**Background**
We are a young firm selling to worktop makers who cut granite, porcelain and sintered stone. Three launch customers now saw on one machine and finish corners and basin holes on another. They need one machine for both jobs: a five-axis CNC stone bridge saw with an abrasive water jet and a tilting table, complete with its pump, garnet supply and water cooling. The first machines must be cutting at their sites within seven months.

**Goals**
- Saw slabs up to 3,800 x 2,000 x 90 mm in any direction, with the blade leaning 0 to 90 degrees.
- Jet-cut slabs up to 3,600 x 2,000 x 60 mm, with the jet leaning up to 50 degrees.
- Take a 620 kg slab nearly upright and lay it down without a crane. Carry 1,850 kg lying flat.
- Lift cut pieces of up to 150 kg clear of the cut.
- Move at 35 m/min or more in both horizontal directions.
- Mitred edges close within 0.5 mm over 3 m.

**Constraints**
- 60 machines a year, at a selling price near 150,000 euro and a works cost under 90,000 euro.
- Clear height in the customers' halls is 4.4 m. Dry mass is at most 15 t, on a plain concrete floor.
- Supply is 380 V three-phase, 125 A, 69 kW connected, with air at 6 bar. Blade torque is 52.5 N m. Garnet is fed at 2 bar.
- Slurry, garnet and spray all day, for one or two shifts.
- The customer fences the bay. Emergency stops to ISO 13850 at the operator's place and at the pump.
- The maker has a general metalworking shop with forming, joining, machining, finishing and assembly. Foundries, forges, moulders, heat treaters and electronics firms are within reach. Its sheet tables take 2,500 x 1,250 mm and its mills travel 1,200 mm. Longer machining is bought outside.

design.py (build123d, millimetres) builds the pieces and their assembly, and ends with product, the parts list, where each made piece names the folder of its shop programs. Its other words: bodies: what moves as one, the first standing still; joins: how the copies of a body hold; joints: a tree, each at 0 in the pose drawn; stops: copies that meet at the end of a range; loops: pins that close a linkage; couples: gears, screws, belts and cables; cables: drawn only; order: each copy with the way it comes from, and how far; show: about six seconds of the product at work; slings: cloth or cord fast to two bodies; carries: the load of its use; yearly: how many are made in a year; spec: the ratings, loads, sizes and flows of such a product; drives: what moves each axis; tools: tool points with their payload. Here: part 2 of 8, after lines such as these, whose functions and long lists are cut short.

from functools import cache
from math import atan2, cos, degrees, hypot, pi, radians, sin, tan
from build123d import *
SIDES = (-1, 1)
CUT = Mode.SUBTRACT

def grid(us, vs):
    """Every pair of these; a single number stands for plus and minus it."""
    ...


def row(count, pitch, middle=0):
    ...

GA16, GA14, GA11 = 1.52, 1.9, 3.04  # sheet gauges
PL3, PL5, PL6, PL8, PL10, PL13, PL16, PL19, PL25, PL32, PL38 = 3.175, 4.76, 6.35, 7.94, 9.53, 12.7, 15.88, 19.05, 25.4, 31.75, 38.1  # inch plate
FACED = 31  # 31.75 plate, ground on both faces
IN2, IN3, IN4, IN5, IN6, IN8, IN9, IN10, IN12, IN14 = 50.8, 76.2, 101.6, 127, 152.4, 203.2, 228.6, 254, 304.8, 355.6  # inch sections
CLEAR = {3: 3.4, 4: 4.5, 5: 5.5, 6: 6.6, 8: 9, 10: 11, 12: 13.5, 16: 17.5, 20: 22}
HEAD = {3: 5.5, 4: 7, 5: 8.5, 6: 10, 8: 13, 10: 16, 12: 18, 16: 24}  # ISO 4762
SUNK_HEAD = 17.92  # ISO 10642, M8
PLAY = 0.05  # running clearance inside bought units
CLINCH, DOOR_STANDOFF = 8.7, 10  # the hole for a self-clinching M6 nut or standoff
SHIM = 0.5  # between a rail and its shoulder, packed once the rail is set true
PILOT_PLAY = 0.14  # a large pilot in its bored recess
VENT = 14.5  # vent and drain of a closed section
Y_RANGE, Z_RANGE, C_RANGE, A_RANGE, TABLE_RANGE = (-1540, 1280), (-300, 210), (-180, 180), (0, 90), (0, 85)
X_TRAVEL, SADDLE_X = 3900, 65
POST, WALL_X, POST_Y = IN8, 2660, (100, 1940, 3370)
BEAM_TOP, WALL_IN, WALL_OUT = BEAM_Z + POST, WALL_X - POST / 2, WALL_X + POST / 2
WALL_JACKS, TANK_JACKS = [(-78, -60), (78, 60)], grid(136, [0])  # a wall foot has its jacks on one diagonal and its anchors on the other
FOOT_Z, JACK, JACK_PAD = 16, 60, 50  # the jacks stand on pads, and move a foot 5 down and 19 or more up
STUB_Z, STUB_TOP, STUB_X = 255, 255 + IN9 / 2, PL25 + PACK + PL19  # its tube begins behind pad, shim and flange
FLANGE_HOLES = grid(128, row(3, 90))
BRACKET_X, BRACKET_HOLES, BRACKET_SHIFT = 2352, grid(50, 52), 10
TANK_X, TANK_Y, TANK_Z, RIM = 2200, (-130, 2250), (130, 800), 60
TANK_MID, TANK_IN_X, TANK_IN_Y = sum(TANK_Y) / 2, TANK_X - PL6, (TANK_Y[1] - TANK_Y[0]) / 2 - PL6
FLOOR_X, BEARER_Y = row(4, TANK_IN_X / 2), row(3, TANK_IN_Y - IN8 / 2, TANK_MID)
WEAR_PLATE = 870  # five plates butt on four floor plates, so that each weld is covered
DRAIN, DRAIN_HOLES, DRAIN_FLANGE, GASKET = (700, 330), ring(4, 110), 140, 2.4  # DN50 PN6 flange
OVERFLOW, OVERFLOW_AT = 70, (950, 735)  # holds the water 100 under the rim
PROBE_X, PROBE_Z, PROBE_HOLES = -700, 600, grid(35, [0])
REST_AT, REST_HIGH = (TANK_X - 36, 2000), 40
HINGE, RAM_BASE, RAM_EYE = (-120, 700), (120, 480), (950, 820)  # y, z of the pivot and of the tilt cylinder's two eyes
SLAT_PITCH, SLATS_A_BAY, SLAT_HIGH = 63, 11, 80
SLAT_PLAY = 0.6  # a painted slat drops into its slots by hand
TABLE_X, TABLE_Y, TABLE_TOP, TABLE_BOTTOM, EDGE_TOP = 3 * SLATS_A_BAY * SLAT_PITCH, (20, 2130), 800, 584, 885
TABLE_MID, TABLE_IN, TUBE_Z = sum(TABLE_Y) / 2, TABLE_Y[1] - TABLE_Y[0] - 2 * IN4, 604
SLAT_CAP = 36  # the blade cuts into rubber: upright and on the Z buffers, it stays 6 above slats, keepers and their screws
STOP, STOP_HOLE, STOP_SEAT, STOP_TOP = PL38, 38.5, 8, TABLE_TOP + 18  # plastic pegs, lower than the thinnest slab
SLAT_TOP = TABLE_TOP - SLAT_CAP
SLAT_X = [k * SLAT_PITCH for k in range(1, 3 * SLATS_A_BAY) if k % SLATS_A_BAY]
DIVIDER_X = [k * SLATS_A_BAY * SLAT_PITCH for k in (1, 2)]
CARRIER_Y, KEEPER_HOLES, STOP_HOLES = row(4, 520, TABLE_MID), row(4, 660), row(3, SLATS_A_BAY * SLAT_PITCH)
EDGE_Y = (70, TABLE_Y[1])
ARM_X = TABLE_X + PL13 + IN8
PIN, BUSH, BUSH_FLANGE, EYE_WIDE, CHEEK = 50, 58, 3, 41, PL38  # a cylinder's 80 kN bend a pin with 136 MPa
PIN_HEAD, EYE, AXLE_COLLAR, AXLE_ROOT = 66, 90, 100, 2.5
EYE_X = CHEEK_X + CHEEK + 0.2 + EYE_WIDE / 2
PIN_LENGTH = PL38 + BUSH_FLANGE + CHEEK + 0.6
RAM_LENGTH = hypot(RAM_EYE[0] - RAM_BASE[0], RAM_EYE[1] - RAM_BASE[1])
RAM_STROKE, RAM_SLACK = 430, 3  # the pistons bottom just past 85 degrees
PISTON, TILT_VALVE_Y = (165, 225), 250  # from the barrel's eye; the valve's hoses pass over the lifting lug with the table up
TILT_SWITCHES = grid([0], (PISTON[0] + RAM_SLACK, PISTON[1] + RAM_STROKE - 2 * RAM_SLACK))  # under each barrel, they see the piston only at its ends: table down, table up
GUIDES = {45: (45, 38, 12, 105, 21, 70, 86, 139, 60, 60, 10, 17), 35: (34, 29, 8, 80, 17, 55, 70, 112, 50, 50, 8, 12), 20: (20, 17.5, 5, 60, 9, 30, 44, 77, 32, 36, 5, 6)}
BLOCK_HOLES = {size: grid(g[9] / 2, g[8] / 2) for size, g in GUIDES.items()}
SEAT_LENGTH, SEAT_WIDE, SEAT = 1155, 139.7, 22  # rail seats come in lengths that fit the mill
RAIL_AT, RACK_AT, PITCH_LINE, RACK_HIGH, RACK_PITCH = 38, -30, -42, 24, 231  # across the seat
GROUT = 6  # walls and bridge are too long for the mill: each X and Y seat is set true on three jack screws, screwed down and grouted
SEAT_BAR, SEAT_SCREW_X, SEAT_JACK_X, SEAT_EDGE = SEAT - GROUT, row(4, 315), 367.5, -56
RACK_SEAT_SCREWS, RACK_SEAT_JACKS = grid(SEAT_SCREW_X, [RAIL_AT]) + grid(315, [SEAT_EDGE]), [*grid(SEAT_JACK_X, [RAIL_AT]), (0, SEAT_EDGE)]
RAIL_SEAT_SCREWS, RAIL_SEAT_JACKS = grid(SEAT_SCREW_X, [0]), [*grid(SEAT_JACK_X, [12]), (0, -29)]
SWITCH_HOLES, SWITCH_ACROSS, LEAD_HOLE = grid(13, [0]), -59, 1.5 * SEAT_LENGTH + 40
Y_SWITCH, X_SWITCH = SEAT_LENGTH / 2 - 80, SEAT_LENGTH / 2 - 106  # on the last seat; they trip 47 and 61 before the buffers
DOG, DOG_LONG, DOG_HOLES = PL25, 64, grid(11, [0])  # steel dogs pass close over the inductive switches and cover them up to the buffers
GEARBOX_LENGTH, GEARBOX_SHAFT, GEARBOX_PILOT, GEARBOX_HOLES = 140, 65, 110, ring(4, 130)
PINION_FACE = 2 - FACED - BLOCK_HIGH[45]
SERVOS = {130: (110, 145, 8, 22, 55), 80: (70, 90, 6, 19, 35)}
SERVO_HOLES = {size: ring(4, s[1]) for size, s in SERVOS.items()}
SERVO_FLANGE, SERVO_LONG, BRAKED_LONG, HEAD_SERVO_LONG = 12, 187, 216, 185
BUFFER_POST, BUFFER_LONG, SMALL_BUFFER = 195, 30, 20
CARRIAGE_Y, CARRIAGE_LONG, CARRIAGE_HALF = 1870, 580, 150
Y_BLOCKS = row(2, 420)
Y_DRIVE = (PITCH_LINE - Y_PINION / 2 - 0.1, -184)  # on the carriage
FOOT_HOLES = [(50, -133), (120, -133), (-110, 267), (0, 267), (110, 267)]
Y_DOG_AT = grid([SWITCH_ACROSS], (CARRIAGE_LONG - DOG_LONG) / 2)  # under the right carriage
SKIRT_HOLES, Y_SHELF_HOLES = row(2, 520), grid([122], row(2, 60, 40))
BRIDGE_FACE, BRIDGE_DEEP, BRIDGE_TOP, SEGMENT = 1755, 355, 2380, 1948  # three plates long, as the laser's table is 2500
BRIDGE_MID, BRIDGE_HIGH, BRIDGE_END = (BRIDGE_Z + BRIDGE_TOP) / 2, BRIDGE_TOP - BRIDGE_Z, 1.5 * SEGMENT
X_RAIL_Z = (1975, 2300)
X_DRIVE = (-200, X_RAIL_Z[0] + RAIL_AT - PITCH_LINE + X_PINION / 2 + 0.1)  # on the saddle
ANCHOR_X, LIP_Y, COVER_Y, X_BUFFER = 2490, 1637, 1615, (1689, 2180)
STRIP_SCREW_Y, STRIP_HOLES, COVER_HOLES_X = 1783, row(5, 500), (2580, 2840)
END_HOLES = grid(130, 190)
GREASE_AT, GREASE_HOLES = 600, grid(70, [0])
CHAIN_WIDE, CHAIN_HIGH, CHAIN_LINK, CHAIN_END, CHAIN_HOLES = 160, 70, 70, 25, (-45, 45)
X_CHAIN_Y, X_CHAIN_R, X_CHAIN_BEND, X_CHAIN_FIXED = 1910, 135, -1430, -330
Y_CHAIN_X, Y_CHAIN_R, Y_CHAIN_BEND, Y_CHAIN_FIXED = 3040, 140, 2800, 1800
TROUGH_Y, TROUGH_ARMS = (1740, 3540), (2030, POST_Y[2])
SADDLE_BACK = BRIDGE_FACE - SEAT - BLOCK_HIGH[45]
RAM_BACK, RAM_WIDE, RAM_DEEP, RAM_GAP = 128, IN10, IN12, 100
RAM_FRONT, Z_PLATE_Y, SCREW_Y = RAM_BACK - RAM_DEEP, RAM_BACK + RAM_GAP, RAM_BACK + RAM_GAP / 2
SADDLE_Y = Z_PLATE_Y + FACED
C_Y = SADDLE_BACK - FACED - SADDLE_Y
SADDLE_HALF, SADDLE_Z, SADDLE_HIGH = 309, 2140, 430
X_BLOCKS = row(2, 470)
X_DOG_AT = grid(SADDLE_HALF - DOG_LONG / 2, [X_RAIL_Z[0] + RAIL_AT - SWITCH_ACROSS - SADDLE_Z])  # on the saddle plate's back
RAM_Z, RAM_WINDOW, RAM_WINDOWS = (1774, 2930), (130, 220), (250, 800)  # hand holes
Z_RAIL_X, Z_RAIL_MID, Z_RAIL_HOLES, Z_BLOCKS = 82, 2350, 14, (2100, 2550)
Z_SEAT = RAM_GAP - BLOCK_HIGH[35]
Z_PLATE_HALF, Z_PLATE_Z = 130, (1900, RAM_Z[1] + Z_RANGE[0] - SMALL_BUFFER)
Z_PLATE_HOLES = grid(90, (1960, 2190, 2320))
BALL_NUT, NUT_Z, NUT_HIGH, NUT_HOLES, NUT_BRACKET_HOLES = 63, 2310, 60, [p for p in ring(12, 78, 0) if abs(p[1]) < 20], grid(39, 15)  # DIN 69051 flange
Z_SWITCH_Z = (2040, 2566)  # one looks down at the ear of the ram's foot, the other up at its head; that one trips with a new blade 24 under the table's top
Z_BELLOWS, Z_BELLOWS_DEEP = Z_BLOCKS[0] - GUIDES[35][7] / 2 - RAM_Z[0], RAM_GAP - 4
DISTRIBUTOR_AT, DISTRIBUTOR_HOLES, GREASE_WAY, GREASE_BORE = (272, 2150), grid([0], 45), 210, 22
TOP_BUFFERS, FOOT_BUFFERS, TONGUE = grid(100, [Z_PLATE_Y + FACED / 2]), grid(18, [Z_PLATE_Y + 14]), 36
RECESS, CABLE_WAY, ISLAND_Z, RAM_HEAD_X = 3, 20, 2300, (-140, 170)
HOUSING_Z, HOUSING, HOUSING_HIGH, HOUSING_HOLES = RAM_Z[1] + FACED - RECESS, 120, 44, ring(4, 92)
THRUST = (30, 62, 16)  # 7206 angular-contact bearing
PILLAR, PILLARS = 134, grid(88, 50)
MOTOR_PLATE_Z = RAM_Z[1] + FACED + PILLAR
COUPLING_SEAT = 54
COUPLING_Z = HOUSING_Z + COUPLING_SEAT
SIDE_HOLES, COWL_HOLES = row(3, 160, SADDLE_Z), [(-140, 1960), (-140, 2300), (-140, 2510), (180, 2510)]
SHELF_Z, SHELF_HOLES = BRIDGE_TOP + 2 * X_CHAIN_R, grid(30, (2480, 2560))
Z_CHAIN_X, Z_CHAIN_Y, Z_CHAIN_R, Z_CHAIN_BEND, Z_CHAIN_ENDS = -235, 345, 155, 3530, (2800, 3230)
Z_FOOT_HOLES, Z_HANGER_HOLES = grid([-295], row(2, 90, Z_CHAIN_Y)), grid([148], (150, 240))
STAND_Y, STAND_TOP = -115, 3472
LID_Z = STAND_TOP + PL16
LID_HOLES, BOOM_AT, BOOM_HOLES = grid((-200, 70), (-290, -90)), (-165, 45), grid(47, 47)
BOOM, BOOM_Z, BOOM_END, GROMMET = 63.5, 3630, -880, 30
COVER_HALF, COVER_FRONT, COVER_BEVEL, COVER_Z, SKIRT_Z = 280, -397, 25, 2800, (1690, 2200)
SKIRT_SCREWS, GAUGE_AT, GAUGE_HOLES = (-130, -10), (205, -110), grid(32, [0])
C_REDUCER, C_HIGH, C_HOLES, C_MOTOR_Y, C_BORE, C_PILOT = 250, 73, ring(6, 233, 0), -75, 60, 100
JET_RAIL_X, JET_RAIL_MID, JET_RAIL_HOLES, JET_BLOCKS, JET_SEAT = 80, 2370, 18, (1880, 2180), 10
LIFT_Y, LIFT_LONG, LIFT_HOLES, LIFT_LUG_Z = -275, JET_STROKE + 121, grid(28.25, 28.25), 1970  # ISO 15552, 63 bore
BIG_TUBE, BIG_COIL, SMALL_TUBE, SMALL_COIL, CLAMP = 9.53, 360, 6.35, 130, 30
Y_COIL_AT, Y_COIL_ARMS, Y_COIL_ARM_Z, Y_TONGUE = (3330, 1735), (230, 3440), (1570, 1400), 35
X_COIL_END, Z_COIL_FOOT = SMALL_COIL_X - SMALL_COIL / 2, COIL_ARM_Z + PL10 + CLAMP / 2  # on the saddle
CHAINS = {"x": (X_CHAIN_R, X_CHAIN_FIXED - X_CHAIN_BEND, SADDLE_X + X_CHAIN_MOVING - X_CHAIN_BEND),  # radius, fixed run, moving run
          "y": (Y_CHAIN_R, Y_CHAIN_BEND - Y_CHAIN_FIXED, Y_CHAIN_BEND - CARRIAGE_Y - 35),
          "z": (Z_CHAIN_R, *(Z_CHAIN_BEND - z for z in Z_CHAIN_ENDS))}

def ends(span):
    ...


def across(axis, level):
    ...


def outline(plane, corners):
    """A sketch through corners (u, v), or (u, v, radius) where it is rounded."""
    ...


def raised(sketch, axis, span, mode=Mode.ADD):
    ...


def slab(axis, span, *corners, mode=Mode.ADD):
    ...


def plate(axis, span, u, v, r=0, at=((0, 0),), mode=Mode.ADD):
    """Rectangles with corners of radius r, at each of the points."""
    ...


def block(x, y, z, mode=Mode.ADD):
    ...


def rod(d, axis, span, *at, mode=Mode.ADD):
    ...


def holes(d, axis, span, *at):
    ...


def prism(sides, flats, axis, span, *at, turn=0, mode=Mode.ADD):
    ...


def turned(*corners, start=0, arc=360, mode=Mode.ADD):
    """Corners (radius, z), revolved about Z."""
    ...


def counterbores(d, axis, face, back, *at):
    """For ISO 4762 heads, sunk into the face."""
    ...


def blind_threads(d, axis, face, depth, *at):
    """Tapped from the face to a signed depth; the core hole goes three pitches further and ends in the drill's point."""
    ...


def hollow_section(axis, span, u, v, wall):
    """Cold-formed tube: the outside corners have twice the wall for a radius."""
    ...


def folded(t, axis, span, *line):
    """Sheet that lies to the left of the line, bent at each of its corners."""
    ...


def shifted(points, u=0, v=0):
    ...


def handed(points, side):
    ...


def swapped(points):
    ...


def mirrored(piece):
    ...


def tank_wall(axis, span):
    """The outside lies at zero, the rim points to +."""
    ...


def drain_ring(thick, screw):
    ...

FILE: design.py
def make_drain_boss():
    with BuildPart() as part:  # the wall closes its threads, so that none leaks
        drain_ring(PL19, 12)
    return part.part


def make_drain_gasket():
    with BuildPart() as part:  # 3 thick, drawn as it is squeezed
        drain_ring(GASKET, CLEAR[12])
    return part.part


def make_overflow():
    with BuildPart() as part:
        turned((OVERFLOW / 2, 0), (42, 0), (42, 20), (38, 20), (38, 70), (40, 70), (37, 90), (OVERFLOW / 2, 90))
    return part.part


def make_probe_pad():
    with BuildPart() as part:
        plate("y", (0, PL10), 110, 60, 5)
        holes(6, "y", 40, *PROBE_HOLES)
    return part.part


def make_tank_side():
    with BuildPart() as part:
        tank_wall("y", 2 * TANK_IN_Y)
        plate("x", 4 * RIM, 2 * (RIM - PL6 + 1), 40, at=grid(TANK_IN_Y, [TANK_Z[1] - TANK_Z[0]]), mode=CUT)
    return part.part


def make_tank_floor():
    with BuildPart() as part:  # the butt welds are dressed flush on top, where the wear plates lie
        plate("z", (0, PL10), TANK_IN_X / 2, 2 * TANK_IN_Y)
    return part.part


def make_wear_plate():
    with BuildPart() as part:  # takes what the water leaves of the jet; its lifting holes lie under the table's tubes
        plate("z", (0, PL13), WEAR_PLATE - 0.5, 2 * (TANK_IN_Y - RIM - 10), 3)
        holes(25, "z", 40, *grid([0], (TABLE_IN + IN4) / 2))
    return part.part


def make_bearer():
    with BuildPart() as part:
        hollow_section("x", 2 * TANK_IN_X, IN8, IN4, PL10)
        holes(VENT, "z", (-IN4, 0), *grid(TANK_IN_X - 400, [0]))
    return part.part


def make_cross_bearer():
    with BuildPart() as part:
        hollow_section("y", BEARER_Y[1] - BEARER_Y[0] - IN8, IN4, IN4, PL6)
        holes(VENT, "z", (-IN4, 0))
    return part.part


def make_tank_leg():
    with BuildPart() as part:
        hollow_section("z", (0, TANK_Z[0] - PL16 - FOOT_Z), IN8, IN6, PL10)
    return part.part


def make_tank_foot():
    with BuildPart() as part:
        plate("z", (0, PL16), 330, 190, 8)
        holes(20, "z", 50, *TANK_JACKS)
        holes(30, "z", 50)
    return part.part


def make_tank_pad():
    with BuildPart() as part:
        plate("x", (0, PL25), 305, 250, 8)
        holes(16, "x", 80, *FLANGE_HOLES)
    return part.part


def make_table_rest():
    with BuildPart() as part:
        rod(PL32, "z", (0, REST_HIGH))
        holes(16, "z", 2 * REST_HIGH)
    return part.part


def make_rest_rib():
    """Under the rim, from the inside of its bend."""
    reach, clip = RIM - PL6 - 3, 14
    with BuildPart() as part:
        slab("y", PL13, (0, -clip), (-clip, 0), (-reach, 0), (-reach, -40), (-15, -250), (0, -250))
    return part.part


def make_drain_valve():
    with BuildPart() as part:
        turned((25, 0), (DRAIN_FLANGE / 2, 0), (DRAIN_FLANGE / 2, 14), (34, 14), (34, 50), (42, 58), (42, 100), (32, 108), (32, 140), (25, 140))
        holes(CLEAR[12], "z", 40, *DRAIN_HOLES)
        rod(16, "y", (38, 70), (0, 80))
        plate("y", (70, 76), 22, (68, 230), 8)
    return part.part


def make_blade_probe():
    with BuildPart() as part:
        plate("y", (0, 8), 100, 50, 5)
        rod(44, "z", (-40, 60), (0, 26))
        rod(30, "z", (60, 72), (0, 26))
        holes(CLEAR[6], "y", 20, *PROBE_HOLES)
    return part.part


# ---- Tilting table

def make_table_tube():
    screws, stops = ([(s * TABLE_X / 2 + x, 0) for s in SIDES for x in places] for places in (KEEPER_HOLES, STOP_HOLES))
    point = STOP_SEAT - IN6 / 2 - 0.3 * STOP
    with BuildPart() as part:
        hollow_section("x", 2 * TABLE_X, IN4, IN6, PL13)
        holes(8, "z", (0, IN6), *screws)
        holes(STOP_HOLE, "z", (point + 0.3 * STOP_HOLE, IN6), *stops)
        with Locations(*((*p, point) for p in stops)):  # a slab stop stands in the drill's cone
            Cone(0, STOP_HOLE / 2, 0.3 * STOP_HOLE, align=(Align.CENTER, Align.CENTER, Align.MIN), mode=CUT)
        holes(VENT, "z", (-IN6, 0), *stops)
    return part.part


def make_table_side():
    front, back = (y - TABLE_MID for y in TABLE_Y)
    high, lip = EDGE_TOP - TABLE_BOTTOM, TANK_Z[1] + 6 - TABLE_BOTTOM
    with BuildPart() as part:
        slab("x", PL13, (front, 0, 5), (back, 0, 5), (back, high, 3), (front - 80, high, 3), (front - 80, lip, 3), (front, lip, 8))
    return part.part


def make_table_edge():
    with BuildPart() as part:
        block((0, IN8), EDGE_Y[1] - EDGE_Y[0], (0, PL13))
    return part.part


def make_edge_bar():
    with BuildPart() as part:  # carries the cylinder's push to the hinge arm
        plate("x", (0, PL38), EDGE_Y[1] - EDGE_Y[0], (PL13, IN5))
    return part.part


def slat_outline(t, length, high):
    """From its top edge; the ends are notched for the keepers."""
    notch, half = TUBE_Z + IN6 - SLAT_TOP - 0.3, length / 2
    right = [(half, -high), (half, notch), (half - 24, notch), (half - 24, 0)]
    slab("x", t, *right, *handed(right, -1)[::-1])


def make_slat():
    with BuildPart() as part:
        slat_outline(PL5, TABLE_IN - 0.6, SLAT_HIGH)
    return part.part


def make_slat_cap():
    with BuildPart() as part:  # pushed on, and changed when it is cut up
        plate("y", TABLE_IN - 50, 12, (-12, SLAT_CAP))
        plate("y", TABLE_IN, PL5 - 0.3, (-20, 0), mode=CUT)
    return part.part


def make_divider():
    with BuildPart() as part:
        slat_outline(PL13, TABLE_IN, SLAT_HIGH)
    return part.part


def make_spine():
    with BuildPart() as part:
        slat_outline(PL13, TABLE_IN, SLAT_TOP - TABLE_BOTTOM)
    return part.part


def make_carrier():
    floor = SLAT_TOP - SLAT_HIGH - TABLE_BOTTOM
    with BuildPart() as part:
        plate("y", PL6, (PL13 / 2, TABLE_X), (0, floor + 40))
        plate("y", 20, PL5 + SLAT_PLAY, (floor, floor + 50), at=grid(SLAT_X, [0]), mode=CUT)
        plate("y", 20, PL13 + 0.3, (floor, floor + 50), at=grid(DIVIDER_X, [0]), mode=CUT)
    return part.part


def make_slat_keeper():
    with BuildPart() as part:
        plate("z", (0, PL6), TABLE_X - 8, (-44, IN4 / 2 + 21), 3)
        holes(STOP + 2, "z", 20, *grid(STOP_HOLES, [0]))
        with Locations(*((x, 0, PL6) for x in KEEPER_HOLES)):
            CounterSinkHole(CLEAR[8] / 2, SUNK_HEAD / 2, counter_sink_angle=90)
    return part.part


def make_slab_stop():
    with BuildPart() as part:  # a slab stands on these while the table is up; the blade may cut them, and they pull out to be changed
        rod(STOP, "z", (0, STOP_TOP - TUBE_Z - STOP_SEAT))
    return part.part


def make_hinge_arm():
    with BuildPart() as part:
        slab("x", PL38, (-70, -72, 45), (-50, 64, 50), (190, 135, 150), (490, 135, 40), (490, 25, 40), (215, 25, 200))
        holes(BUSH, "x", 60)
        holes(CLEAR[6], "x", 60, (70, 30), (200, 90), (440, 80))  # for clamping on the mill
    return part.part


def make_hinge_bush():
    outside, bore = BUSH / 2 + 0.045, PIN / 2 + 0.075  # pressed in, the bore closes by 0.07
    with BuildPart() as part:
        turned((bore, -PL38 + 1), (outside - 0.5, -PL38 + 1), (outside, -PL38 + 2.5), (outside, 0), (BUSH / 2 + 6, 0), (BUSH / 2 + 6, BUSH_FLANGE), (bore + 0.5, BUSH_FLANGE), (bore, BUSH_FLANGE - 0.5))
    return part.part


def make_hinge_cheek():
    y, z = POST_Y[0], STUB_TOP + PL13
    pivot, eye = (HINGE[0] - y, HINGE[1] - z), (RAM_BASE[0] - y, RAM_BASE[1] - z)
    with BuildPart() as part:
        slab("x", CHEEK, (-85, 0), (80, 0), (80, eye[1] + 50, 45), (-100, eye[1] + 50, 25), (pivot[0] + 55, pivot[1] + 55, 45), (pivot[0] - 55, pivot[1] + 55, 45), (pivot[0] - 55, 150, 15))
        holes(PIN, "x", 60, pivot, eye)
        holes(CLEAR[6], "x", 60, (-50, 30), (50, 30), (pivot[0], 200))  # for clamping on the mill
    return part.part


def make_hinge_base():
    with BuildPart() as part:  # slid along its slots until the cheek meets the table's bush, screwed down, then welded
        plate("z", (0, PL13), 160, 190, 6)
        with BuildSketch() as slots:
            with Locations(*BRACKET_HOLES):
                SlotCenterToCenter(2 * BRACKET_SHIFT, CLEAR[12])
        raised(slots.sketch, "z", (0, PL13), CUT)
    return part.part


def make_table_pin():
    r = PIN / 2 - 0.015
    with BuildPart() as part:
        turned((0, -8), (PIN_HEAD / 2 - 1, -8), (PIN_HEAD / 2, -7), (PIN_HEAD / 2, 0), (r, 0), (r, PIN_LENGTH - 1), (r - 1, PIN_LENGTH), (0, PIN_LENGTH))
        blind_threads(12, "z", PIN_LENGTH, -24, (0, 0))
    return part.part


def make_pin_keeper():
    with BuildPart() as part:
        rod(PIN_HEAD, "z", (0, PL6))
        holes(CLEAR[12], "z", 20)
    return part.part


def make_stub_axle():
    r, collar = PIN / 2 - 0.015, EYE_X - EYE_WIDE / 2 - 0.2 - ARM_X
    end = collar + EYE_WIDE + 0.4
    with BuildPart() as part:
        turned((0, 0), (AXLE_COLLAR / 2, 0), (AXLE_COLLAR / 2, collar - 1), (AXLE_COLLAR / 2 - 1, collar), (r, collar, AXLE_ROOT), (r, end - 1), (r - 1, end), (0, end))
        blind_threads(12, "z", end, -24, (0, 0))
    return part.part


def make_tilt_barrel():
    """Along y from its eye."""
    floor = PISTON[0] - RAM_SLACK
    with BuildPart() as part:
        plate("x", EYE_WIDE, (-EYE / 2, 100), EYE, EYE / 2 - 1)
        rod(95, "y", (90, 720))
        plate("z", (40, 75), 50, 80, 4, at=[(0, TILT_VALVE_Y)])  # load-holding valve
        rod(24, "z", (40, 62), (0, 660))
        rod(26, "z", (-52, -40), *TILT_SWITCHES)
        prism(6, 17, "z", (-62, -52), *TILT_SWITCHES)
        rod(12, "z", (-92, -62), *TILT_SWITCHES)  # end switches
        holes(80, "y", (floor, floor + RAM_STROKE + 60))
        holes(45 + 2 * PLAY, "y", (300, 730))
        holes(PIN + 0.04, "x", 60)
    return part.part


def make_tilt_rod():
    with BuildPart() as part:
        rod(80 - 2 * PLAY, "y", PISTON)
        rod(45, "y", (PISTON[1], RAM_LENGTH - 70))
        plate("x", EYE_WIDE, (RAM_LENGTH - 85, RAM_LENGTH + EYE / 2), EYE, EYE / 2 - 1)
        holes(PIN + 0.04, "x", 60, (RAM_LENGTH, 0))
        for s in SIDES:  # its bush ends short of the axle's fillet
            holes(PIN + 2 * AXLE_ROOT, "x", (s * (EYE_WIDE / 2 - AXLE_ROOT), s * EYE_WIDE), (RAM_LENGTH, 0))
    return part.part


def make_power_pack():
    with BuildPart() as part:
        plate("z", (0, 10), 140, 150, 6)
        block(70, 70, (10, 60))
        plate("z", (60, 230), 150, (-75, 330), 20)
        block(110, (-60, 60), (230, 300))
        rod(150, "y", (60, 330), (0, 290))
        holes(CLEAR[12], "z", (0, 10), *BRACKET_HOLES)
    return part.part


# ---- Guides, racks and drives

def rail_section(size, grow=0):
    half, high = GUIDES[size][0] / 2 + grow, GUIDES[size][1]
    right = [(half, -grow), (half, 0.28 * high), (half - 0.14 * high, 0.42 * high), (half - 0.14 * high, 0.6 * high), (half, 0.74 * high), (half, high + grow)]
    return [*right, *handed(right, -1)[::-1]]


def rail_holes(size, count, y=0):
    return grid(row(count, GUIDES[size][3]), [y])


def make_rail(size, count):
    _, high, bolt, pitch, seat = GUIDES[size][:5]
    with BuildPart() as part:
        slab("x", count * pitch, *rail_section(size))
        holes(CLEAR[bolt], "z", (0, high), *rail_holes(size, count))
        holes(HEAD[bolt] + 1.5, "z", (seat, high), *rail_holes(size, count))
    return part.part


def make_guide_block(size):
    high, wide, long, _, _, screw, deep = GUIDES[size][5:]
    with BuildPart() as part:
        block(0.7 * long, wide, (0.14 * high, high))
        plate("x", long, wide - 2, (0.14 * high, high - 1), 2)  # end caps with wipers
        slab("x", 2 * long, *rail_section(size, PLAY), mode=CUT)
        holes(screw, "z", (high - deep, high), *BLOCK_HOLES[size])
    return part.part


def seat_bar(length, y, high, shoulder):
    """A flat bar whose top is milled down but for a shoulder, against which the rail is shimmed."""
    (y0, y1), shoulder = ends(y), shoulder + SHIM
    slab("x", length, (y0, 0), (y1, 0), (y1, high + 2), (shoulder, high + 2), (shoulder, high), (y0, high))


def make_rack_seat():
    with BuildPart() as part:
        seat_bar(SEAT_LENGTH, SEAT_WIDE, SEAT_BAR, RAIL_AT + GUIDES[45][0] / 2)
        holes(12, "z", 80, *rail_holes(45, 11, RAIL_AT))
        holes(8, "z", 80, *grid(row(5, RACK_PITCH), [RACK_AT]), *RACK_SEAT_JACKS)
        counterbores(8, "z", SEAT_BAR, 0, *RACK_SEAT_SCREWS)
        holes(5, "z", 80, *sorted({p for s in SIDES for x in (Y_SWITCH, X_SWITCH) for p in shifted(SWITCH_HOLES, s * x, SWITCH_ACROSS)}))
    return part.part


def make_rail_seat():
    with BuildPart() as part:
        seat_bar(SEAT_LENGTH, IN3, SEAT_BAR, GUIDES[45][0] / 2)
        holes(12, "z", 80, *rail_holes(45, 11))
        holes(8, "z", 80, *RAIL_SEAT_JACKS)
        counterbores(8, "z", SEAT_BAR, 0, *RAIL_SEAT_SCREWS)
    return part.part


def make_grout(wide, screws):
    with BuildPart() as part:  # it takes up 3 of bow either way; the screws are waxed
        block(SEAT_LENGTH, wide, (0, GROUT))
        holes(CLEAR[8], "z", 20, *screws)
    return part.part


def make_rack(seats):
    """Module 2, helical; the play round its screws sets the mesh. Drawn to its pitch line"""
    places = grid(row(5 * seats, RACK_PITCH), [RACK_AT])
    with BuildPart() as part:
        block(seats * SEAT_LENGTH, (PITCH_LINE, 2 * RACK_AT - PITCH_LINE), (0, RACK_HIGH))
        counterbores(8, "z", RACK_HIGH, 0, *places)
    return part.part


def keyed_bore(d, span, key, mode=CUT):
    """A shaft along z with its parallel key (DIN 6885) toward +x, or the bore for it."""
    rod(d, "z", span, mode=mode)
    block((0, d / 2 + 0.3 * key), key, span, mode=mode)


def make_pinion(pitch_d):
    """From the gearbox's face; drawn to its pitch circle."""
    face = PINION_FACE
    with BuildPart() as part:
        turned((0, face), (pitch_d / 2, face), (pitch_d / 2, face + 26), (25, face + 26), (25, -32), (0, -32))
        keyed_bore(32, (-GEARBOX_SHAFT, 0), 10)
        counterbores(12, "z", face, 0, (0, 0))
    return part.part


@cache
def make_gearbox_case():
    with BuildPart() as part:
        turned((0, -12), (GEARBOX_PILOT / 2 - 0.6, -12), (GEARBOX_PILOT / 2 - 0.02, -11.4), (GEARBOX_PILOT / 2 - 0.02, 0), (56, 0), (56, 100), (0, 100))
        plate("z", (0, 30), 115, 115, 12)
        plate("z", (95, GEARBOX_LENGTH), 130, 130, 12)
        turned((0, -12), (22.5 + PLAY, -12), (22.5 + PLAY, 20), (45, 20), (45, 70), (25 + PLAY, 70), (25 + PLAY, 134), (55, 134), (55, GEARBOX_LENGTH), (0, GEARBOX_LENGTH), mode=CUT)
        holes(8, "z", (0, 18), *GEARBOX_HOLES)
        holes(8, "z", (GEARBOX_LENGTH - 20, GEARBOX_LENGTH), *SERVO_HOLES[130])
    return part.part


@cache
def make_gearbox_output():
    with BuildPart() as part:
        turned((0, -15), (22.5, -15), (22.5, 20 + PLAY), (44, 20 + PLAY), (44, 60), (0, 60))  # planet carrier
        keyed_bore(32, (-GEARBOX_SHAFT, -15), 10, Mode.ADD)
        holes(12, "z", (-GEARBOX_SHAFT, 28 - GEARBOX_SHAFT))
    return part.part


def make_gearbox_input():
    with BuildPart() as part:
        turned((0, 60 + PLAY), (30, 60 + PLAY), (30, 70 - PLAY), (25, 70 - PLAY), (25, 125), (0, 125))  # sun wheel and hub
        keyed_bore(SERVOS[130][3], (GEARBOX_LENGTH - SERVOS[130][4], 130), 6)
    return part.part


@cache
def make_servo_case(size, length):
    """From its flange; the power and encoder sockets point to +x."""
    pilot, _, screw, shaft, _ = SERVOS[size]
    half, cap = size / 2, length - 0.28 * size
    with BuildPart() as part:
        plate("z", (0, SERVO_FLANGE), size, size, 0.08 * size)
        rod(pilot - 0.04, "z", (-3, 0))
        prism(8, 0.96 * size, "z", (SERVO_FLANGE, cap), turn=22.5)
        turned((0, cap), (0.8 * half, cap), (0.8 * half, length, 6), (0, length))  # absolute encoder
        rod(0.26 * size, "x", (0, half + 22), (0, cap - 0.25 * size))
        rod(0.17 * size, "x", (0, half + 12), (0, cap + 0.14 * size))
        holes(0.56 * size, "z", (20, cap - 20))
        holes(shaft + 3 + 2 * PLAY, "z", (-3, cap))
        holes(CLEAR[screw], "z", (0, SERVO_FLANGE), *SERVO_HOLES[size])
    return part.part


def make_servo_rotor(size, length):
    shaft, reach = SERVOS[size][3:]
    cap = length - 0.28 * size
    with BuildPart() as part:
        rod(shaft + 3, "z", (-4, cap - 2))
        rod(0.56 * size - 1, "z", (20 + PLAY, cap - 20 - PLAY))
        keyed_bore(shaft, (-reach, -4), 6, Mode.ADD)
    return part.part


def make_buffer_post():
    with BuildPart() as part:
        rod(28.575, "z", (0, BUFFER_POST))
        blind_threads(10, "z", 0, 26, (0, 0))
        blind_threads(10, "z", BUFFER_POST, -22, (0, 0))
    return part.part


@cache
def make_buffer(size, stud):
    with BuildPart() as part:
        turned((0, -1.6 * stud), (stud / 2, -1.6 * stud), (stud / 2, 0), (size / 2, 0), (size / 2, size, 2), (0, size))
    return part.part


def make_limit_switch():
    with BuildPart() as part:
        plate("z", (0, 40), 40, 30, 3)
        holes(CLEAR[5], "z", (0, 40), *SWITCH_HOLES)
        holes(10, "z", (10, 40), *SWITCH_HOLES)
    return part.part


def make_switch_dog():
    with BuildPart() as part:
        block(DOG_LONG, DOG, (0, DOG))
        counterbores(8, "z", DOG, 0, *DOG_HOLES)
    return part.part


def make_bellows(length, folds, half, high, pleat):
    """Coated fabric along x, open toward -z; its crests lie at z = 0."""
    with BuildPart() as part:
        sections = []
        for k in range(2 * folds + 1):
            out, top = half - pleat * (k % 2), -pleat * (k % 2)
            cloth = pleat if k in (0, 2 * folds) else 1.5  # stiff frames at both ends
            right = [(out - cloth, -high), (out, -high), (out, top)]
            sections.append(outline(across("x", k * length / (2 * folds)), [*right, *handed(right, -1)[::-1], (cloth - out, top - cloth), (out - cloth, top - cloth)]))
        loft(sections, ruled=True)
    return part.part


@cache
def chain(axis):
    """A drag chain from the foot of its bend: the fixed run lies on z = 0, the moving run above it; both point to +x."""
    r, fixed, moving = CHAINS[axis]
    half, inner, turns = CHAIN_HIGH / 2, CHAIN_WIDE / 2 - 9, round(pi * r / CHAIN_LINK)
    links = [Pos(x * CHAIN_LINK, half + level) for level, run in ((0, fixed), (2 * r, moving)) for x in range(1, int(run / CHAIN_LINK))]
    links += [Pos(0, half + r) * Rot(0, 0, -180 * k / turns) * Pos(0, -r) for k in range(turns + 1)]
    with BuildPart() as part:
        for y in (-CHAIN_WIDE / 2, inner):
            with BuildSketch(across("y", y)) as side:
                with Locations((0, half + r)):
                    Circle(r + half)
                    Circle(r - half, mode=CUT)
                    Rectangle(4 * r, 4 * r, align=(Align.MIN, Align.CENTER), mode=CUT)
                Rectangle(fixed, CHAIN_HIGH, align=Align.MIN)
                with Locations((0, 2 * r)):
                    Rectangle(moving, CHAIN_HIGH, align=Align.MIN)
                with Locations(*links):
                    Circle(11, mode=CUT)  # pivots
            raised(side.sketch, "y", (y, y + 9))
        with BuildSketch(across("y", -inner - 2)) as bars:
            with Locations(*(link * Pos(0, (half - 5) * (-1) ** k) for k, link in enumerate(links))):
                Rectangle(30, 6)
        raised(bars.sketch, "y", 2 * inner + 4)
        for run, level in ((fixed, 0), (moving, 2 * r)):
            block((run - 2 * CHAIN_END, run), 2 * inner, (level, level + 4))
            holes(CLEAR[6], "z", (level, level + 4), *grid([run - CHAIN_END], CHAIN_HOLES))
    return part.part


def make_chain_run(axis):
    with BuildPart() as part:
        add(chain(axis))
        split(bisect_by=Plane.XY.offset(CHAIN_HIGH + 0.5), keep=Keep.BOTTOM)
    return part.part


def make_chain_loop(axis):
    with BuildPart() as part:
        add(chain(axis))
        split(bisect_by=Plane.XY.offset(CHAIN_HIGH + 0.5 + PLAY), keep=Keep.TOP)
    return part.part


def chain_holes(axis, end):
    return grid([CHAINS[axis][1 + end] - CHAIN_END], CHAIN_HOLES)


def make_trough_arm():
    with BuildPart() as part:
        reach = Y_CHAIN_X + CHAIN_WIDE / 2 - WALL_OUT
        slab("y", PL10, (0, -60, 5), (60, -60, 20), (reach, -30, 5), (reach, 0, 5), (150, 0, 10), (60, 125, 10), (0, 125))
    return part.part


def make_chain_trough():
    half, middle = CHAIN_WIDE / 2 + 12, sum(TROUGH_Y) / 2
    with BuildPart() as part:
        folded(GA11, "y", TROUGH_Y[1] - TROUGH_Y[0], (-half, 45), (-half, -GA11), (half, -GA11), (half, 45))
        holes(CLINCH, "z", 20, *grid(CHAIN_HOLES, [Y_CHAIN_FIXED + CHAIN_END - middle]))
    return part.part


# ---- Bridge: a welded box with ribs

def y_block_holes(side):
    return [(side * RAIL_AT + v, y + u) for y in Y_BLOCKS for u, v in BLOCK_HOLES[45]]


def make_carriage(side):
    drive = (side * Y_DRIVE[0], Y_DRIVE[1])
    with BuildPart() as part:
        plate("z", (0, FACED), 2 * CARRIAGE_HALF, CARRIAGE_LONG, 6)
        holes(GEARBOX_PILOT, "z", 80, drive)
        counterbores(8, "z", 0, FACED, *shifted(GEARBOX_HOLES, *drive))
        counterbores(10, "z", FACED, 0, *y_block_holes(side))
        holes(12, "z", 80, *handed(FOOT_HOLES, side))
        blind_threads(6, "x", -side * CARRIAGE_HALF, side * 12, *grid(SKIRT_HOLES, [FACED / 2]))
        if side > 0:
            holes(8, "z", 80, *Y_SHELF_HOLES, *(p for at in Y_DOG_AT for p in shifted(swapped(DOG_HOLES), *at)))
    return part.part


def make_carriage_skirt():
    with BuildPart() as part:
        plate("x", (-GA11, 0), CARRIAGE_LONG, (-50, FACED + 20), 4)
        holes(CLEAR[6], "x", 20, *grid(SKIRT_HOLES, [FACED / 2]))
    return part.part


def make_y_chain_shelf():
    edge, tongue = Y_CHAIN_X - WALL_X + CHAIN_WIDE / 2, Y_COIL_AT[0] - WALL_X - BIG_COIL / 2 + 25
    with BuildPart() as part:
        slab("z", (-PL6, 0), (100, -10, 5), (tongue, -10, 5), (tongue, Y_TONGUE, 5), (edge, Y_TONGUE, 5), (edge, 90, 5), (100, 90, 5))  # its tongue draws the Y coil
        holes(CLEAR[8], "z", 20, *Y_SHELF_HOLES)
        holes(6, "z", 20, *((Y_CHAIN_X - WALL_X + v, Y_CHAIN_BEND - CARRIAGE_Y - u) for u, v in chain_holes("y", 1)))
    return part.part


def make_bridge_foot():
    front, half = BRIDGE_FACE - CARRIAGE_Y, CARRIAGE_HALF
    with BuildPart() as part:
        slab("z", PL25, (-half, front, 5), (20, front, 5), (20, front - 40, 5), (half, front - 40, 5), (half, CARRIAGE_LONG / 2, 5), (-half, CARRIAGE_LONG / 2, 5))
        holes(CLEAR[12], "z", 60, *FOOT_HOLES)
    return part.part


def strip_screws():
    return [s * ANCHOR_X / 2 + x for s in SIDES for x in STRIP_HOLES]


def make_bridge_flange(middle):
    """Top or bottom plate, from its front edge."""
    centre = 0 if middle else SEGMENT
    with BuildPart() as part:
        plate("z", PL13, SEGMENT, (0, BRIDGE_DEEP))
        holes(6, "z", 40, *((x - centre, STRIP_SCREW_Y - BRIDGE_FACE) for x in (*strip_screws(), *COVER_HOLES_X) if abs(x - centre) < SEGMENT / 2))
        if middle:
            plate("z", 40, (X_CHAIN_FIXED + 40, X_CHAIN_FIXED + 230), 150, 20, at=[(0, X_CHAIN_Y - BRIDGE_FACE)], mode=CUT)
            holes(6, "z", 40, *shifted(chain_holes("x", 0), X_CHAIN_BEND, X_CHAIN_Y - BRIDGE_FACE))
    return part.part


def x_seat_screws():
    """Along the bridge, and from the middle of its height."""
    runs = ((RACK_SEAT_SCREWS, X_RAIL_Z[0] + RAIL_AT), (RAIL_SEAT_SCREWS, X_RAIL_Z[1]))
    return [(x + u, z - v - BRIDGE_MID) for screws, z in runs for x in row(4, SEAT_LENGTH) for u, v in screws]


def make_bridge_web(front, centre=0):
    with BuildPart() as part:
        plate("y", (0, PL13), SEGMENT, BRIDGE_HIGH - 2 * PL13)
        if front:
            plate("y", 40, 300, 135, 15, at=grid(740, [38]), mode=CUT)
            holes(8, "y", 40, *((x - centre, z) for x, z in x_seat_screws() if abs(x - centre) < SEGMENT / 2))
        else:
            holes(8, "y", 40, *shifted(GREASE_HOLES, GREASE_AT))
            holes(30, "y", 40, (GREASE_AT, -100))
    return part.part


def make_bridge_rib(end):
    u, v, clip = BRIDGE_DEEP / 2 - PL13, BRIDGE_HIGH / 2 - PL13, 20
    right = [(u - clip, -v), (u, clip - v), (u, v - clip), (u - clip, v)]
    with BuildPart() as part:
        slab("x", PL10, *right, *handed(right, -1)[::-1])
        plate("x", 40, 200, 300, 50, mode=CUT)
        if end:
            holes(6, "x", 40, *END_HOLES)
    return part.part


def make_bellows_anchor():
    with BuildPart() as part:
        plate("x", PL13, (LIP_Y - BRIDGE_FACE, 0), BRIDGE_HIGH - 2)
        holes(CLEAR[10], "x", 40, (X_BUFFER[0] - BRIDGE_FACE, X_BUFFER[1] - BRIDGE_MID))
    return part.part


def make_edge_strip():
    """From its screw line on the bridge's top."""
    lip = LIP_Y - STRIP_SCREW_Y
    with BuildPart() as part:
        folded(GA14, "x", ANCHOR_X - 1, (18, GA14), (lip, GA14), (lip, -20))
        holes(CLEAR[6], "z", 20, *grid(STRIP_HOLES, [0]))
    return part.part

def end_cover_line():
    """From the top front edge of the bridge's box."""
    return shifted([(STRIP_SCREW_Y + 18, BRIDGE_TOP + GA14), (COVER_Y, BRIDGE_TOP + GA14), (COVER_Y, 1966), (COVER_Y - 40, 1895), (COVER_Y - 40, 1785)], -BRIDGE_FACE, -BRIDGE_TOP)


@cache
def make_right_end_cover():
    with BuildPart() as part:
        folded(GA14, "x", (0, BRIDGE_END - ANCHOR_X), *end_cover_line())
        slab("x", (-1, WALL_X + CARRIAGE_HALF - ANCHOR_X), *shifted([(-103, 1948), (39, 1868), (39, 1700), (-103, 1700)], COVER_Y - BRIDGE_FACE, -BRIDGE_TOP), mode=CUT)  # clears the carriage
        holes(CLEAR[6], "z", 20, *((x - ANCHOR_X, STRIP_SCREW_Y - BRIDGE_FACE) for x in COVER_HOLES_X))
    return part.part


def make_left_end_cover():
    return mirrored(make_right_end_cover())


def make_end_plate():
    line, middle = end_cover_line(), (BRIDGE_DEEP / 2, -BRIDGE_HIGH / 2)
    with BuildPart() as part:
        slab("x", GA11, (BRIDGE_DEEP, GA14, 3), (*line[1], 4), *line[2:], (-60, line[4][1], 3), (-60, -BRIDGE_HIGH, 10), (BRIDGE_DEEP, -BRIDGE_HIGH, 3))
        plate("x", 20, 170, (-140, 0), 20, at=[(X_CHAIN_Y - BRIDGE_FACE, middle[1])], mode=CUT)
        holes(CLEAR[6], "x", 20, *shifted(END_HOLES, *middle))
    return part.part


def make_grease_pump():
    with BuildPart() as part:
        plate("y", (0, 8), 170, 90, 6)
        plate("z", (-70, 30), 110, (8, 130), 10)
        rod(110, "z", (30, 190), (0, 70))
        holes(CLEAR[8], "y", 20, *GREASE_HOLES)
    return part.part


# ---- Saddle

def x_block_holes():
    return [(x + u, z + v) for x in X_BLOCKS for z in X_RAIL_Z for u, v in BLOCK_HOLES[45]]


def z_block_holes():
    return [(s * Z_RAIL_X + v, z + u) for s in SIDES for z in Z_BLOCKS for u, v in BLOCK_HOLES[35]]


def make_saddle_plate():
    drive = (X_DRIVE[0], X_DRIVE[1] - SADDLE_Z)
    with BuildPart() as part:
        plate("y", (0, FACED), 2 * SADDLE_HALF, SADDLE_HIGH, 6)
        holes(GEARBOX_PILOT, "y", 80, drive)
        counterbores(8, "y", FACED, 0, *shifted(GEARBOX_HOLES, *drive))
        counterbores(10, "y", 0, FACED, *shifted(x_block_holes(), v=-SADDLE_Z))
        counterbores(12, "y", FACED, 0, *shifted(Z_PLATE_HOLES, v=-SADDLE_Z))
        holes(CLEAR[6], "y", 80, *grid(150, 185))  # for clamping on the mill
        holes(GREASE_BORE, "y", 80, (GREASE_WAY, DISTRIBUTOR_AT[1] - SADDLE_Z))
        holes(5, "y", 80, *shifted(DISTRIBUTOR_HOLES, DISTRIBUTOR_AT[0], DISTRIBUTOR_AT[1] - SADDLE_Z))
        holes(8, "y", 80, *(p for at in X_DOG_AT for p in shifted(DOG_HOLES, *at)))
        for s in SIDES:
            blind_threads(8, "x", s * SADDLE_HALF, -s * 16, *((FACED / 2, z - SADDLE_Z) for z in SIDE_HOLES))
    return part.part


def make_grease_distributor():
    with BuildPart() as part:
        plate("y", (-10, 0), 30, 110, 3)
        plate("y", (-28, 0), 50, 70, 2)
        holes(CLEAR[5], "y", 30, *DISTRIBUTOR_HOLES)
    return part.part


def make_z_plate():
    low, high = Z_PLATE_Z[0], Z_PLATE_Z[1] - Z_PLATE_Z[0]
    with BuildPart() as part:
        plate("y", (0, FACED), 2 * Z_PLATE_HALF, (0, high), 6)
        plate("y", 80, 2 * TONGUE + 8, (-20, RAM_Z[0] + Z_RANGE[1] + SMALL_BUFFER - low), 8, mode=CUT)
        counterbores(8, "y", FACED, 0, *shifted(z_block_holes(), v=-low))
        counterbores(10, "y", FACED, 0, *shifted(NUT_BRACKET_HOLES, v=NUT_Z - low))
        holes(12, "y", 80, *shifted(Z_PLATE_HOLES, v=-low))
        holes(8, "y", 80, *shifted(SHELF_HOLES, v=-low))
        holes(CLEAR[6], "y", 80, *grid(108, (95, 550)))  # for clamping on the mill
        blind_threads(6, "z", high, -12, *shifted(TOP_BUFFERS, v=-Z_PLATE_Y))
        blind_threads(5, "x", Z_PLATE_HALF, -9, *((FACED / 2, z - low + u) for z in Z_SWITCH_Z for u, _ in SWITCH_HOLES))
    return part.part


@cache
def make_right_saddle_side():
    back, low, high = SADDLE_BACK - C_Y + 25, -SADDLE_HIGH / 2, SADDLE_HIGH / 2
    with BuildPart() as part:
        slab("x", PL6, (-175, -255, 5), (SADDLE_Y - 3, -255, 5), (SADDLE_Y - 3, low, 4), (back, low, 5), (back, high, 5), (SADDLE_Y - 3, high, 4), (SADDLE_Y - 3, 410, 5), (-175, 410, 5))
        with Locations(*(Plane((PL6 / 2, SADDLE_Y + FACED / 2, z - SADDLE_Z), z_dir=(1, 0, 0)) for z in SIDE_HOLES)):
            CounterSinkHole(CLEAR[8] / 2, SUNK_HEAD / 2, counter_sink_angle=90)
        holes(6, "x", 20, *shifted(COWL_HOLES, v=-SADDLE_Z))
    return part.part


def make_left_saddle_side():
    return mirrored(make_right_saddle_side())


def make_chain_shelf():
    """From the Z plate's back, at the height of the shelf."""
    far = X_CHAIN_Y - C_Y - SADDLE_Y + CHAIN_WIDE / 2
    with BuildPart() as part:
        folded(PL6, "x", (-SADDLE_HALF, 60), (far, 0), (0, 0), (0, -195))
        plate("y", 1000, (-150, 100), (-55, 50), 10, mode=CUT)
        holes(CLEAR[8], "y", 40, *shifted(SHELF_HOLES, v=-SHELF_Z))
        holes(14, "y", 40, (X_COIL_END, Z_COIL_FOOT - SHELF_Z))
        holes(6, "z", 20, *shifted(Z_FOOT_HOLES, v=-SADDLE_Y), *shifted(chain_holes("x", 1), X_CHAIN_BEND - SADDLE_X, X_CHAIN_Y - C_Y - SADDLE_Y))
    return part.part


def make_z_chain_foot():
    face = Z_CHAIN_X - CHAIN_HIGH / 2
    with BuildPart() as part:
        folded(GA11, "y", CHAIN_WIDE - 10, (-38, 0), (0, 0), (0, Z_CHAIN_ENDS[0] - SHELF_Z + 50))
        holes(CLEAR[6], "z", 20, *shifted(Z_FOOT_HOLES, -face, -Z_CHAIN_Y))
        holes(CLEAR[6], "x", 20, *grid(CHAIN_HOLES, [Z_CHAIN_ENDS[0] + CHAIN_END - SHELF_Z]))
    return part.part


def make_z_chain_hanger():
    face, base, back = Z_CHAIN_X + 2 * Z_CHAIN_R - CHAIN_HIGH / 2, RAM_Z[1] + FACED, Z_CHAIN_Y + CHAIN_WIDE / 2
    high, knee = Z_CHAIN_ENDS[1] - base + 50, 112 - face
    with BuildPart() as part:
        folded(PL5, "y", (125, back), (-PL5, high), (-PL5, high - 110), (knee, high - 200), (knee, 0), (knee + 55, 0))
        plate("x", 400, (100, back - CHAIN_WIDE), (45, 500), 8, mode=CUT)
        holes(CLEAR[8], "z", 20, *shifted(Z_HANGER_HOLES, -face))
        holes(CLEAR[6], "x", 20, *((Z_CHAIN_Y + y, Z_CHAIN_ENDS[1] + CHAIN_END - base) for y in CHAIN_HOLES))
    return part.part


def make_nut_bracket():
    back = Z_PLATE_Y - SCREW_Y
    with BuildPart() as part:
        block(IN4, (back - 95.25, back), NUT_HIGH)
        holes(BALL_NUT, "z", 80)
        blind_threads(8, "z", NUT_HIGH / 2, -18, *NUT_HOLES)
        blind_threads(10, "y", back, -18, *NUT_BRACKET_HOLES)
    return part.part


@cache
def make_ball_nut():
    with BuildPart() as part:
        turned((20 + PLAY, -79), (31, -79), (31.48, -78), (31.48, 0), (46.5, 0), (46.5, 14), (20 + PLAY, 14))
        plate("z", (0, 20), 100, 30, at=grid([0], 50), mode=CUT)
        holes(CLEAR[8], "z", (0, 14), *NUT_HOLES)
    return part.part


@cache
def make_ball_screw():
    """From the shoulder under its bearings."""
    with BuildPart() as part:
        turned((0, -957), (19, -957), (20, -956), (20, 0), (15, 0), (15, COUPLING_SEAT), (0, COUPLING_SEAT))
        keyed_bore(25, (COUPLING_SEAT, COUPLING_SEAT + 34), 8, Mode.ADD)
    return part.part


def make_bearing_ring(sizes, outer):
    bore, outside, wide = sizes
    race = bore / 2 + 0.2 * (outside - bore)
    inner, outward = (race + PLAY, outside / 2) if outer else (bore / 2, race)
    groove = [(race + PLAY * outer, wide / 2 + 3), (race + 2 + PLAY * outer, wide / 2), (race + PLAY * outer, wide / 2 - 3)]
    with BuildPart() as part:
        turned(*([(inner, 0), (outward, 0), (outward, wide), (inner, wide), *groove] if outer else [(inner, 0), (outward, 0), *groove[::-1], (outward, wide), (inner, wide)]))
    return part.part


def make_bearing_housing():
    r, seat, deep = (HOUSING - PILOT_PLAY) / 2, THRUST[1] / 2, 2 * THRUST[2]
    with BuildPart() as part:
        turned((seat + 0.5, 0), (r - 0.5, 0), (r, 0.5), (r, HOUSING_HIGH - 1), (r - 1, HOUSING_HIGH), (25, HOUSING_HIGH), (25, deep), (seat, deep), (seat, 0.5))
        holes(CLEAR[8], "z", 100, *HOUSING_HOLES)
    return part.part


@cache
def make_lock_nut():
    with BuildPart() as part:
        turned((15, 0), (19, 0), (22.5, 3), (22.5, 12), (15, 12))
        with PolarLocations(22.5, 4):
            Box(4, 5, 30, mode=CUT)
    return part.part


def make_coupling():
    with BuildPart() as part:
        turned((0, 0), (32.5, 0), (32.5, 26), (29, 26), (29, 50), (32.5, 50), (32.5, 76), (0, 76))
        keyed_bore(25, (0, 35.5), 8)
        keyed_bore(32, (MOTOR_PLATE_Z + PL19 - GEARBOX_SHAFT - COUPLING_Z, 76), 10)
    return part.part


def make_pillar():
    with BuildPart() as part:
        prism(6, PL25, "z", (0, PILLAR))
        blind_threads(10, "z", 0, 22, (0, 0))
        blind_threads(10, "z", PILLAR, -22, (0, 0))
    return part.part


def make_motor_plate():
    with BuildPart() as part:
        plate("z", (0, PL19), 216, 140, 10)
        holes(GEARBOX_PILOT, "z", 60)
        holes(CLEAR[8], "z", 60, *GEARBOX_HOLES)
        holes(CLEAR[10], "z", 60, *PILLARS)
    return part.part


# ---- Ram: its seats are milled and tapped after welding

def make_ram_tube():
    with BuildPart() as part:
        hollow_section("z", (0, RAM_Z[1] - RAM_Z[0]), RAM_WIDE, RAM_DEEP, PL13)
        plate("x", 2 * RAM_WIDE, *RAM_WINDOW, 15, at=grid([0], RAM_WINDOWS), mode=CUT)
        holes(5, "x", (0, RAM_WIDE), *shifted(gear_holes("Valve island"), v=ISLAND_Z - RAM_Z[0]))
    return part.part


def make_z_seat():
    with BuildPart() as part:
        seat_bar(Z_RAIL_HOLES * GUIDES[35][3], IN2, Z_SEAT, GUIDES[35][0] / 2)
        blind_threads(8, "z", Z_SEAT, -17, *rail_holes(35, Z_RAIL_HOLES))
    return part.part


def make_jet_seat():
    with BuildPart() as part:
        seat_bar(JET_RAIL_HOLES * GUIDES[20][3], PL32, JET_SEAT, GUIDES[20][0] / 2)
        holes(5, "z", 40, *rail_holes(20, JET_RAIL_HOLES))
    return part.part


def make_ram_foot():
    half, front, back, tongue = COVER_HALF - GA14, RAM_FRONT - 12, RAM_BACK + Z_BELLOWS_DEEP - 4, SADDLE_Y - 3
    right = [(half, front, 5), (half, 95, 5), (140, 95, 15), (140, back, 5), (TONGUE, back, 4), (TONGUE, tongue, 5)]
    ear = [(175, 95, 15), (175, tongue, 5), (138, tongue, 5), (138, back, 4)]  # for the upper limit switch
    with BuildPart() as part:
        slab("z", (0, FACED), *right[:2], *ear, *right[4:], *handed(right, -1)[::-1])
        plate("z", 80, 92, (-123, 46), 12, mode=CUT)
        holes(C_REDUCER, "z", (0, RECESS))
        blind_threads(10, "z", RECESS, 17, *C_HOLES)
        holes(6, "z", 80, *FOOT_BUFFERS)
        holes(40, "z", 80, GAUGE_AT)
        holes(5, "z", 80, *shifted(GAUGE_HOLES, *GAUGE_AT))
        for s in SIDES:
            blind_threads(6, "x", s * half, -s * 12, *grid(SKIRT_SCREWS, [FACED / 2]))
    return part.part


def make_ram_head():
    with BuildPart() as part:
        plate("z", (0, FACED), RAM_HEAD_X, (RAM_FRONT - 12, SADDLE_Y + 2), 8)
        plate("z", 80, 70, 140, 20, at=[(0, CABLE_WAY)], mode=CUT)
        holes(54, "z", 80, (0, SCREW_Y))
        holes(HOUSING, "z", (FACED - RECESS, FACED), (0, SCREW_Y))
        holes(8, "z", 80, *shifted(HOUSING_HOLES, v=SCREW_Y), *Z_HANGER_HOLES)
        holes(10, "z", 80, *shifted(PILLARS, v=SCREW_Y))
    return part.part


def make_stand():
    with BuildPart() as part:
        hollow_section("z", (0, STAND_TOP - RAM_Z[1] - FACED), IN6, IN4, PL10)
        holes(VENT, "y", (0, IN4), (0, 60))
    return part.part


def make_stand_plate():
    with BuildPart() as part:
        plate("z", (0, PL16), (-235, 100), (-325, 110), 10)
        holes(CLEAR[8], "z", 40, *shifted(LIFT_HOLES, v=LIFT_Y))
        holes(6, "z", 40, *LID_HOLES)
        holes(8, "z", 40, *shifted(BOOM_HOLES, *BOOM_AT))
        holes(30, "z", 40, BOOM_AT)
    return part.part


def cover_line(back):
    right = [(COVER_HALF - COVER_BEVEL, COVER_FRONT), (COVER_HALF, COVER_FRONT + COVER_BEVEL), (COVER_HALF, back)]
    return [*handed(right, -1)[::-1], *right]


def make_ram_cover():
    with BuildPart() as part:
        folded(GA14, "z", (0, LID_Z - COVER_Z), *cover_line(166))
    return part.part


def make_ram_lid():
    with BuildPart() as part:
        slab("z", (0, GA14), *((*p, 4) for p in cover_line(166)))
        holes(CLEAR[6], "z", 20, *LID_HOLES)
        holes(CLEAR[8], "z", 20, *shifted(BOOM_HOLES, *BOOM_AT))
        holes(2 * GROMMET, "z", 20, BOOM_AT)
        holes(18, "z", 20, *shifted(LIFT_HOLES, v=LIFT_Y))
    return part.part


def make_ram_skirt():
    with BuildPart() as part:
        folded(GA14, "z", (0, SKIRT_Z[1] - SKIRT_Z[0]), *cover_line(100))
        holes(CLEAR[6], "x", 800, *grid(SKIRT_SCREWS, [RAM_Z[0] - FACED / 2 - SKIRT_Z[0]]))
    return part.part


def make_laser_gauge():
    with BuildPart() as part:
        plate("z", (0, 6), 80, 50, 5)
        plate("z", (6, 80), 44, 50, 4)
        rod(30, "z", (-25, 0))
        holes(CLEAR[5], "z", 20, *GAUGE_HOLES)
    return part.part


def make_boom_foot():
    with BuildPart() as part:
        plate("z", (0, PL8), 120, 120, 8)
        holes(CLEAR[8], "z", 20, *BOOM_HOLES)
        holes(GROMMET, "z", 20)
    return part.part


def make_grommet():
    r = GROMMET / 2
    with BuildPart() as part:
        turned((r - 4, -2), (r + 2, -2), (r + 2, 0), (r, 0), (r, PL8), (r + 2, PL8), (r + 1, PL8 + 2), (r - 4, PL8 + 2))
    return part.part


def make_boom_post():
    with BuildPart() as part:
        hollow_section("z", (0, BOOM_Z - LID_Z - GA14 - PL8), BOOM, BOOM, PL3)
    return part.part


def make_boom():
    with BuildPart() as part:
        hollow_section("y", (BOOM_END - BOOM_AT[1], 45), BOOM, BOOM, PL3)
        holes(25, "z", (-BOOM, 0))
    return part.part
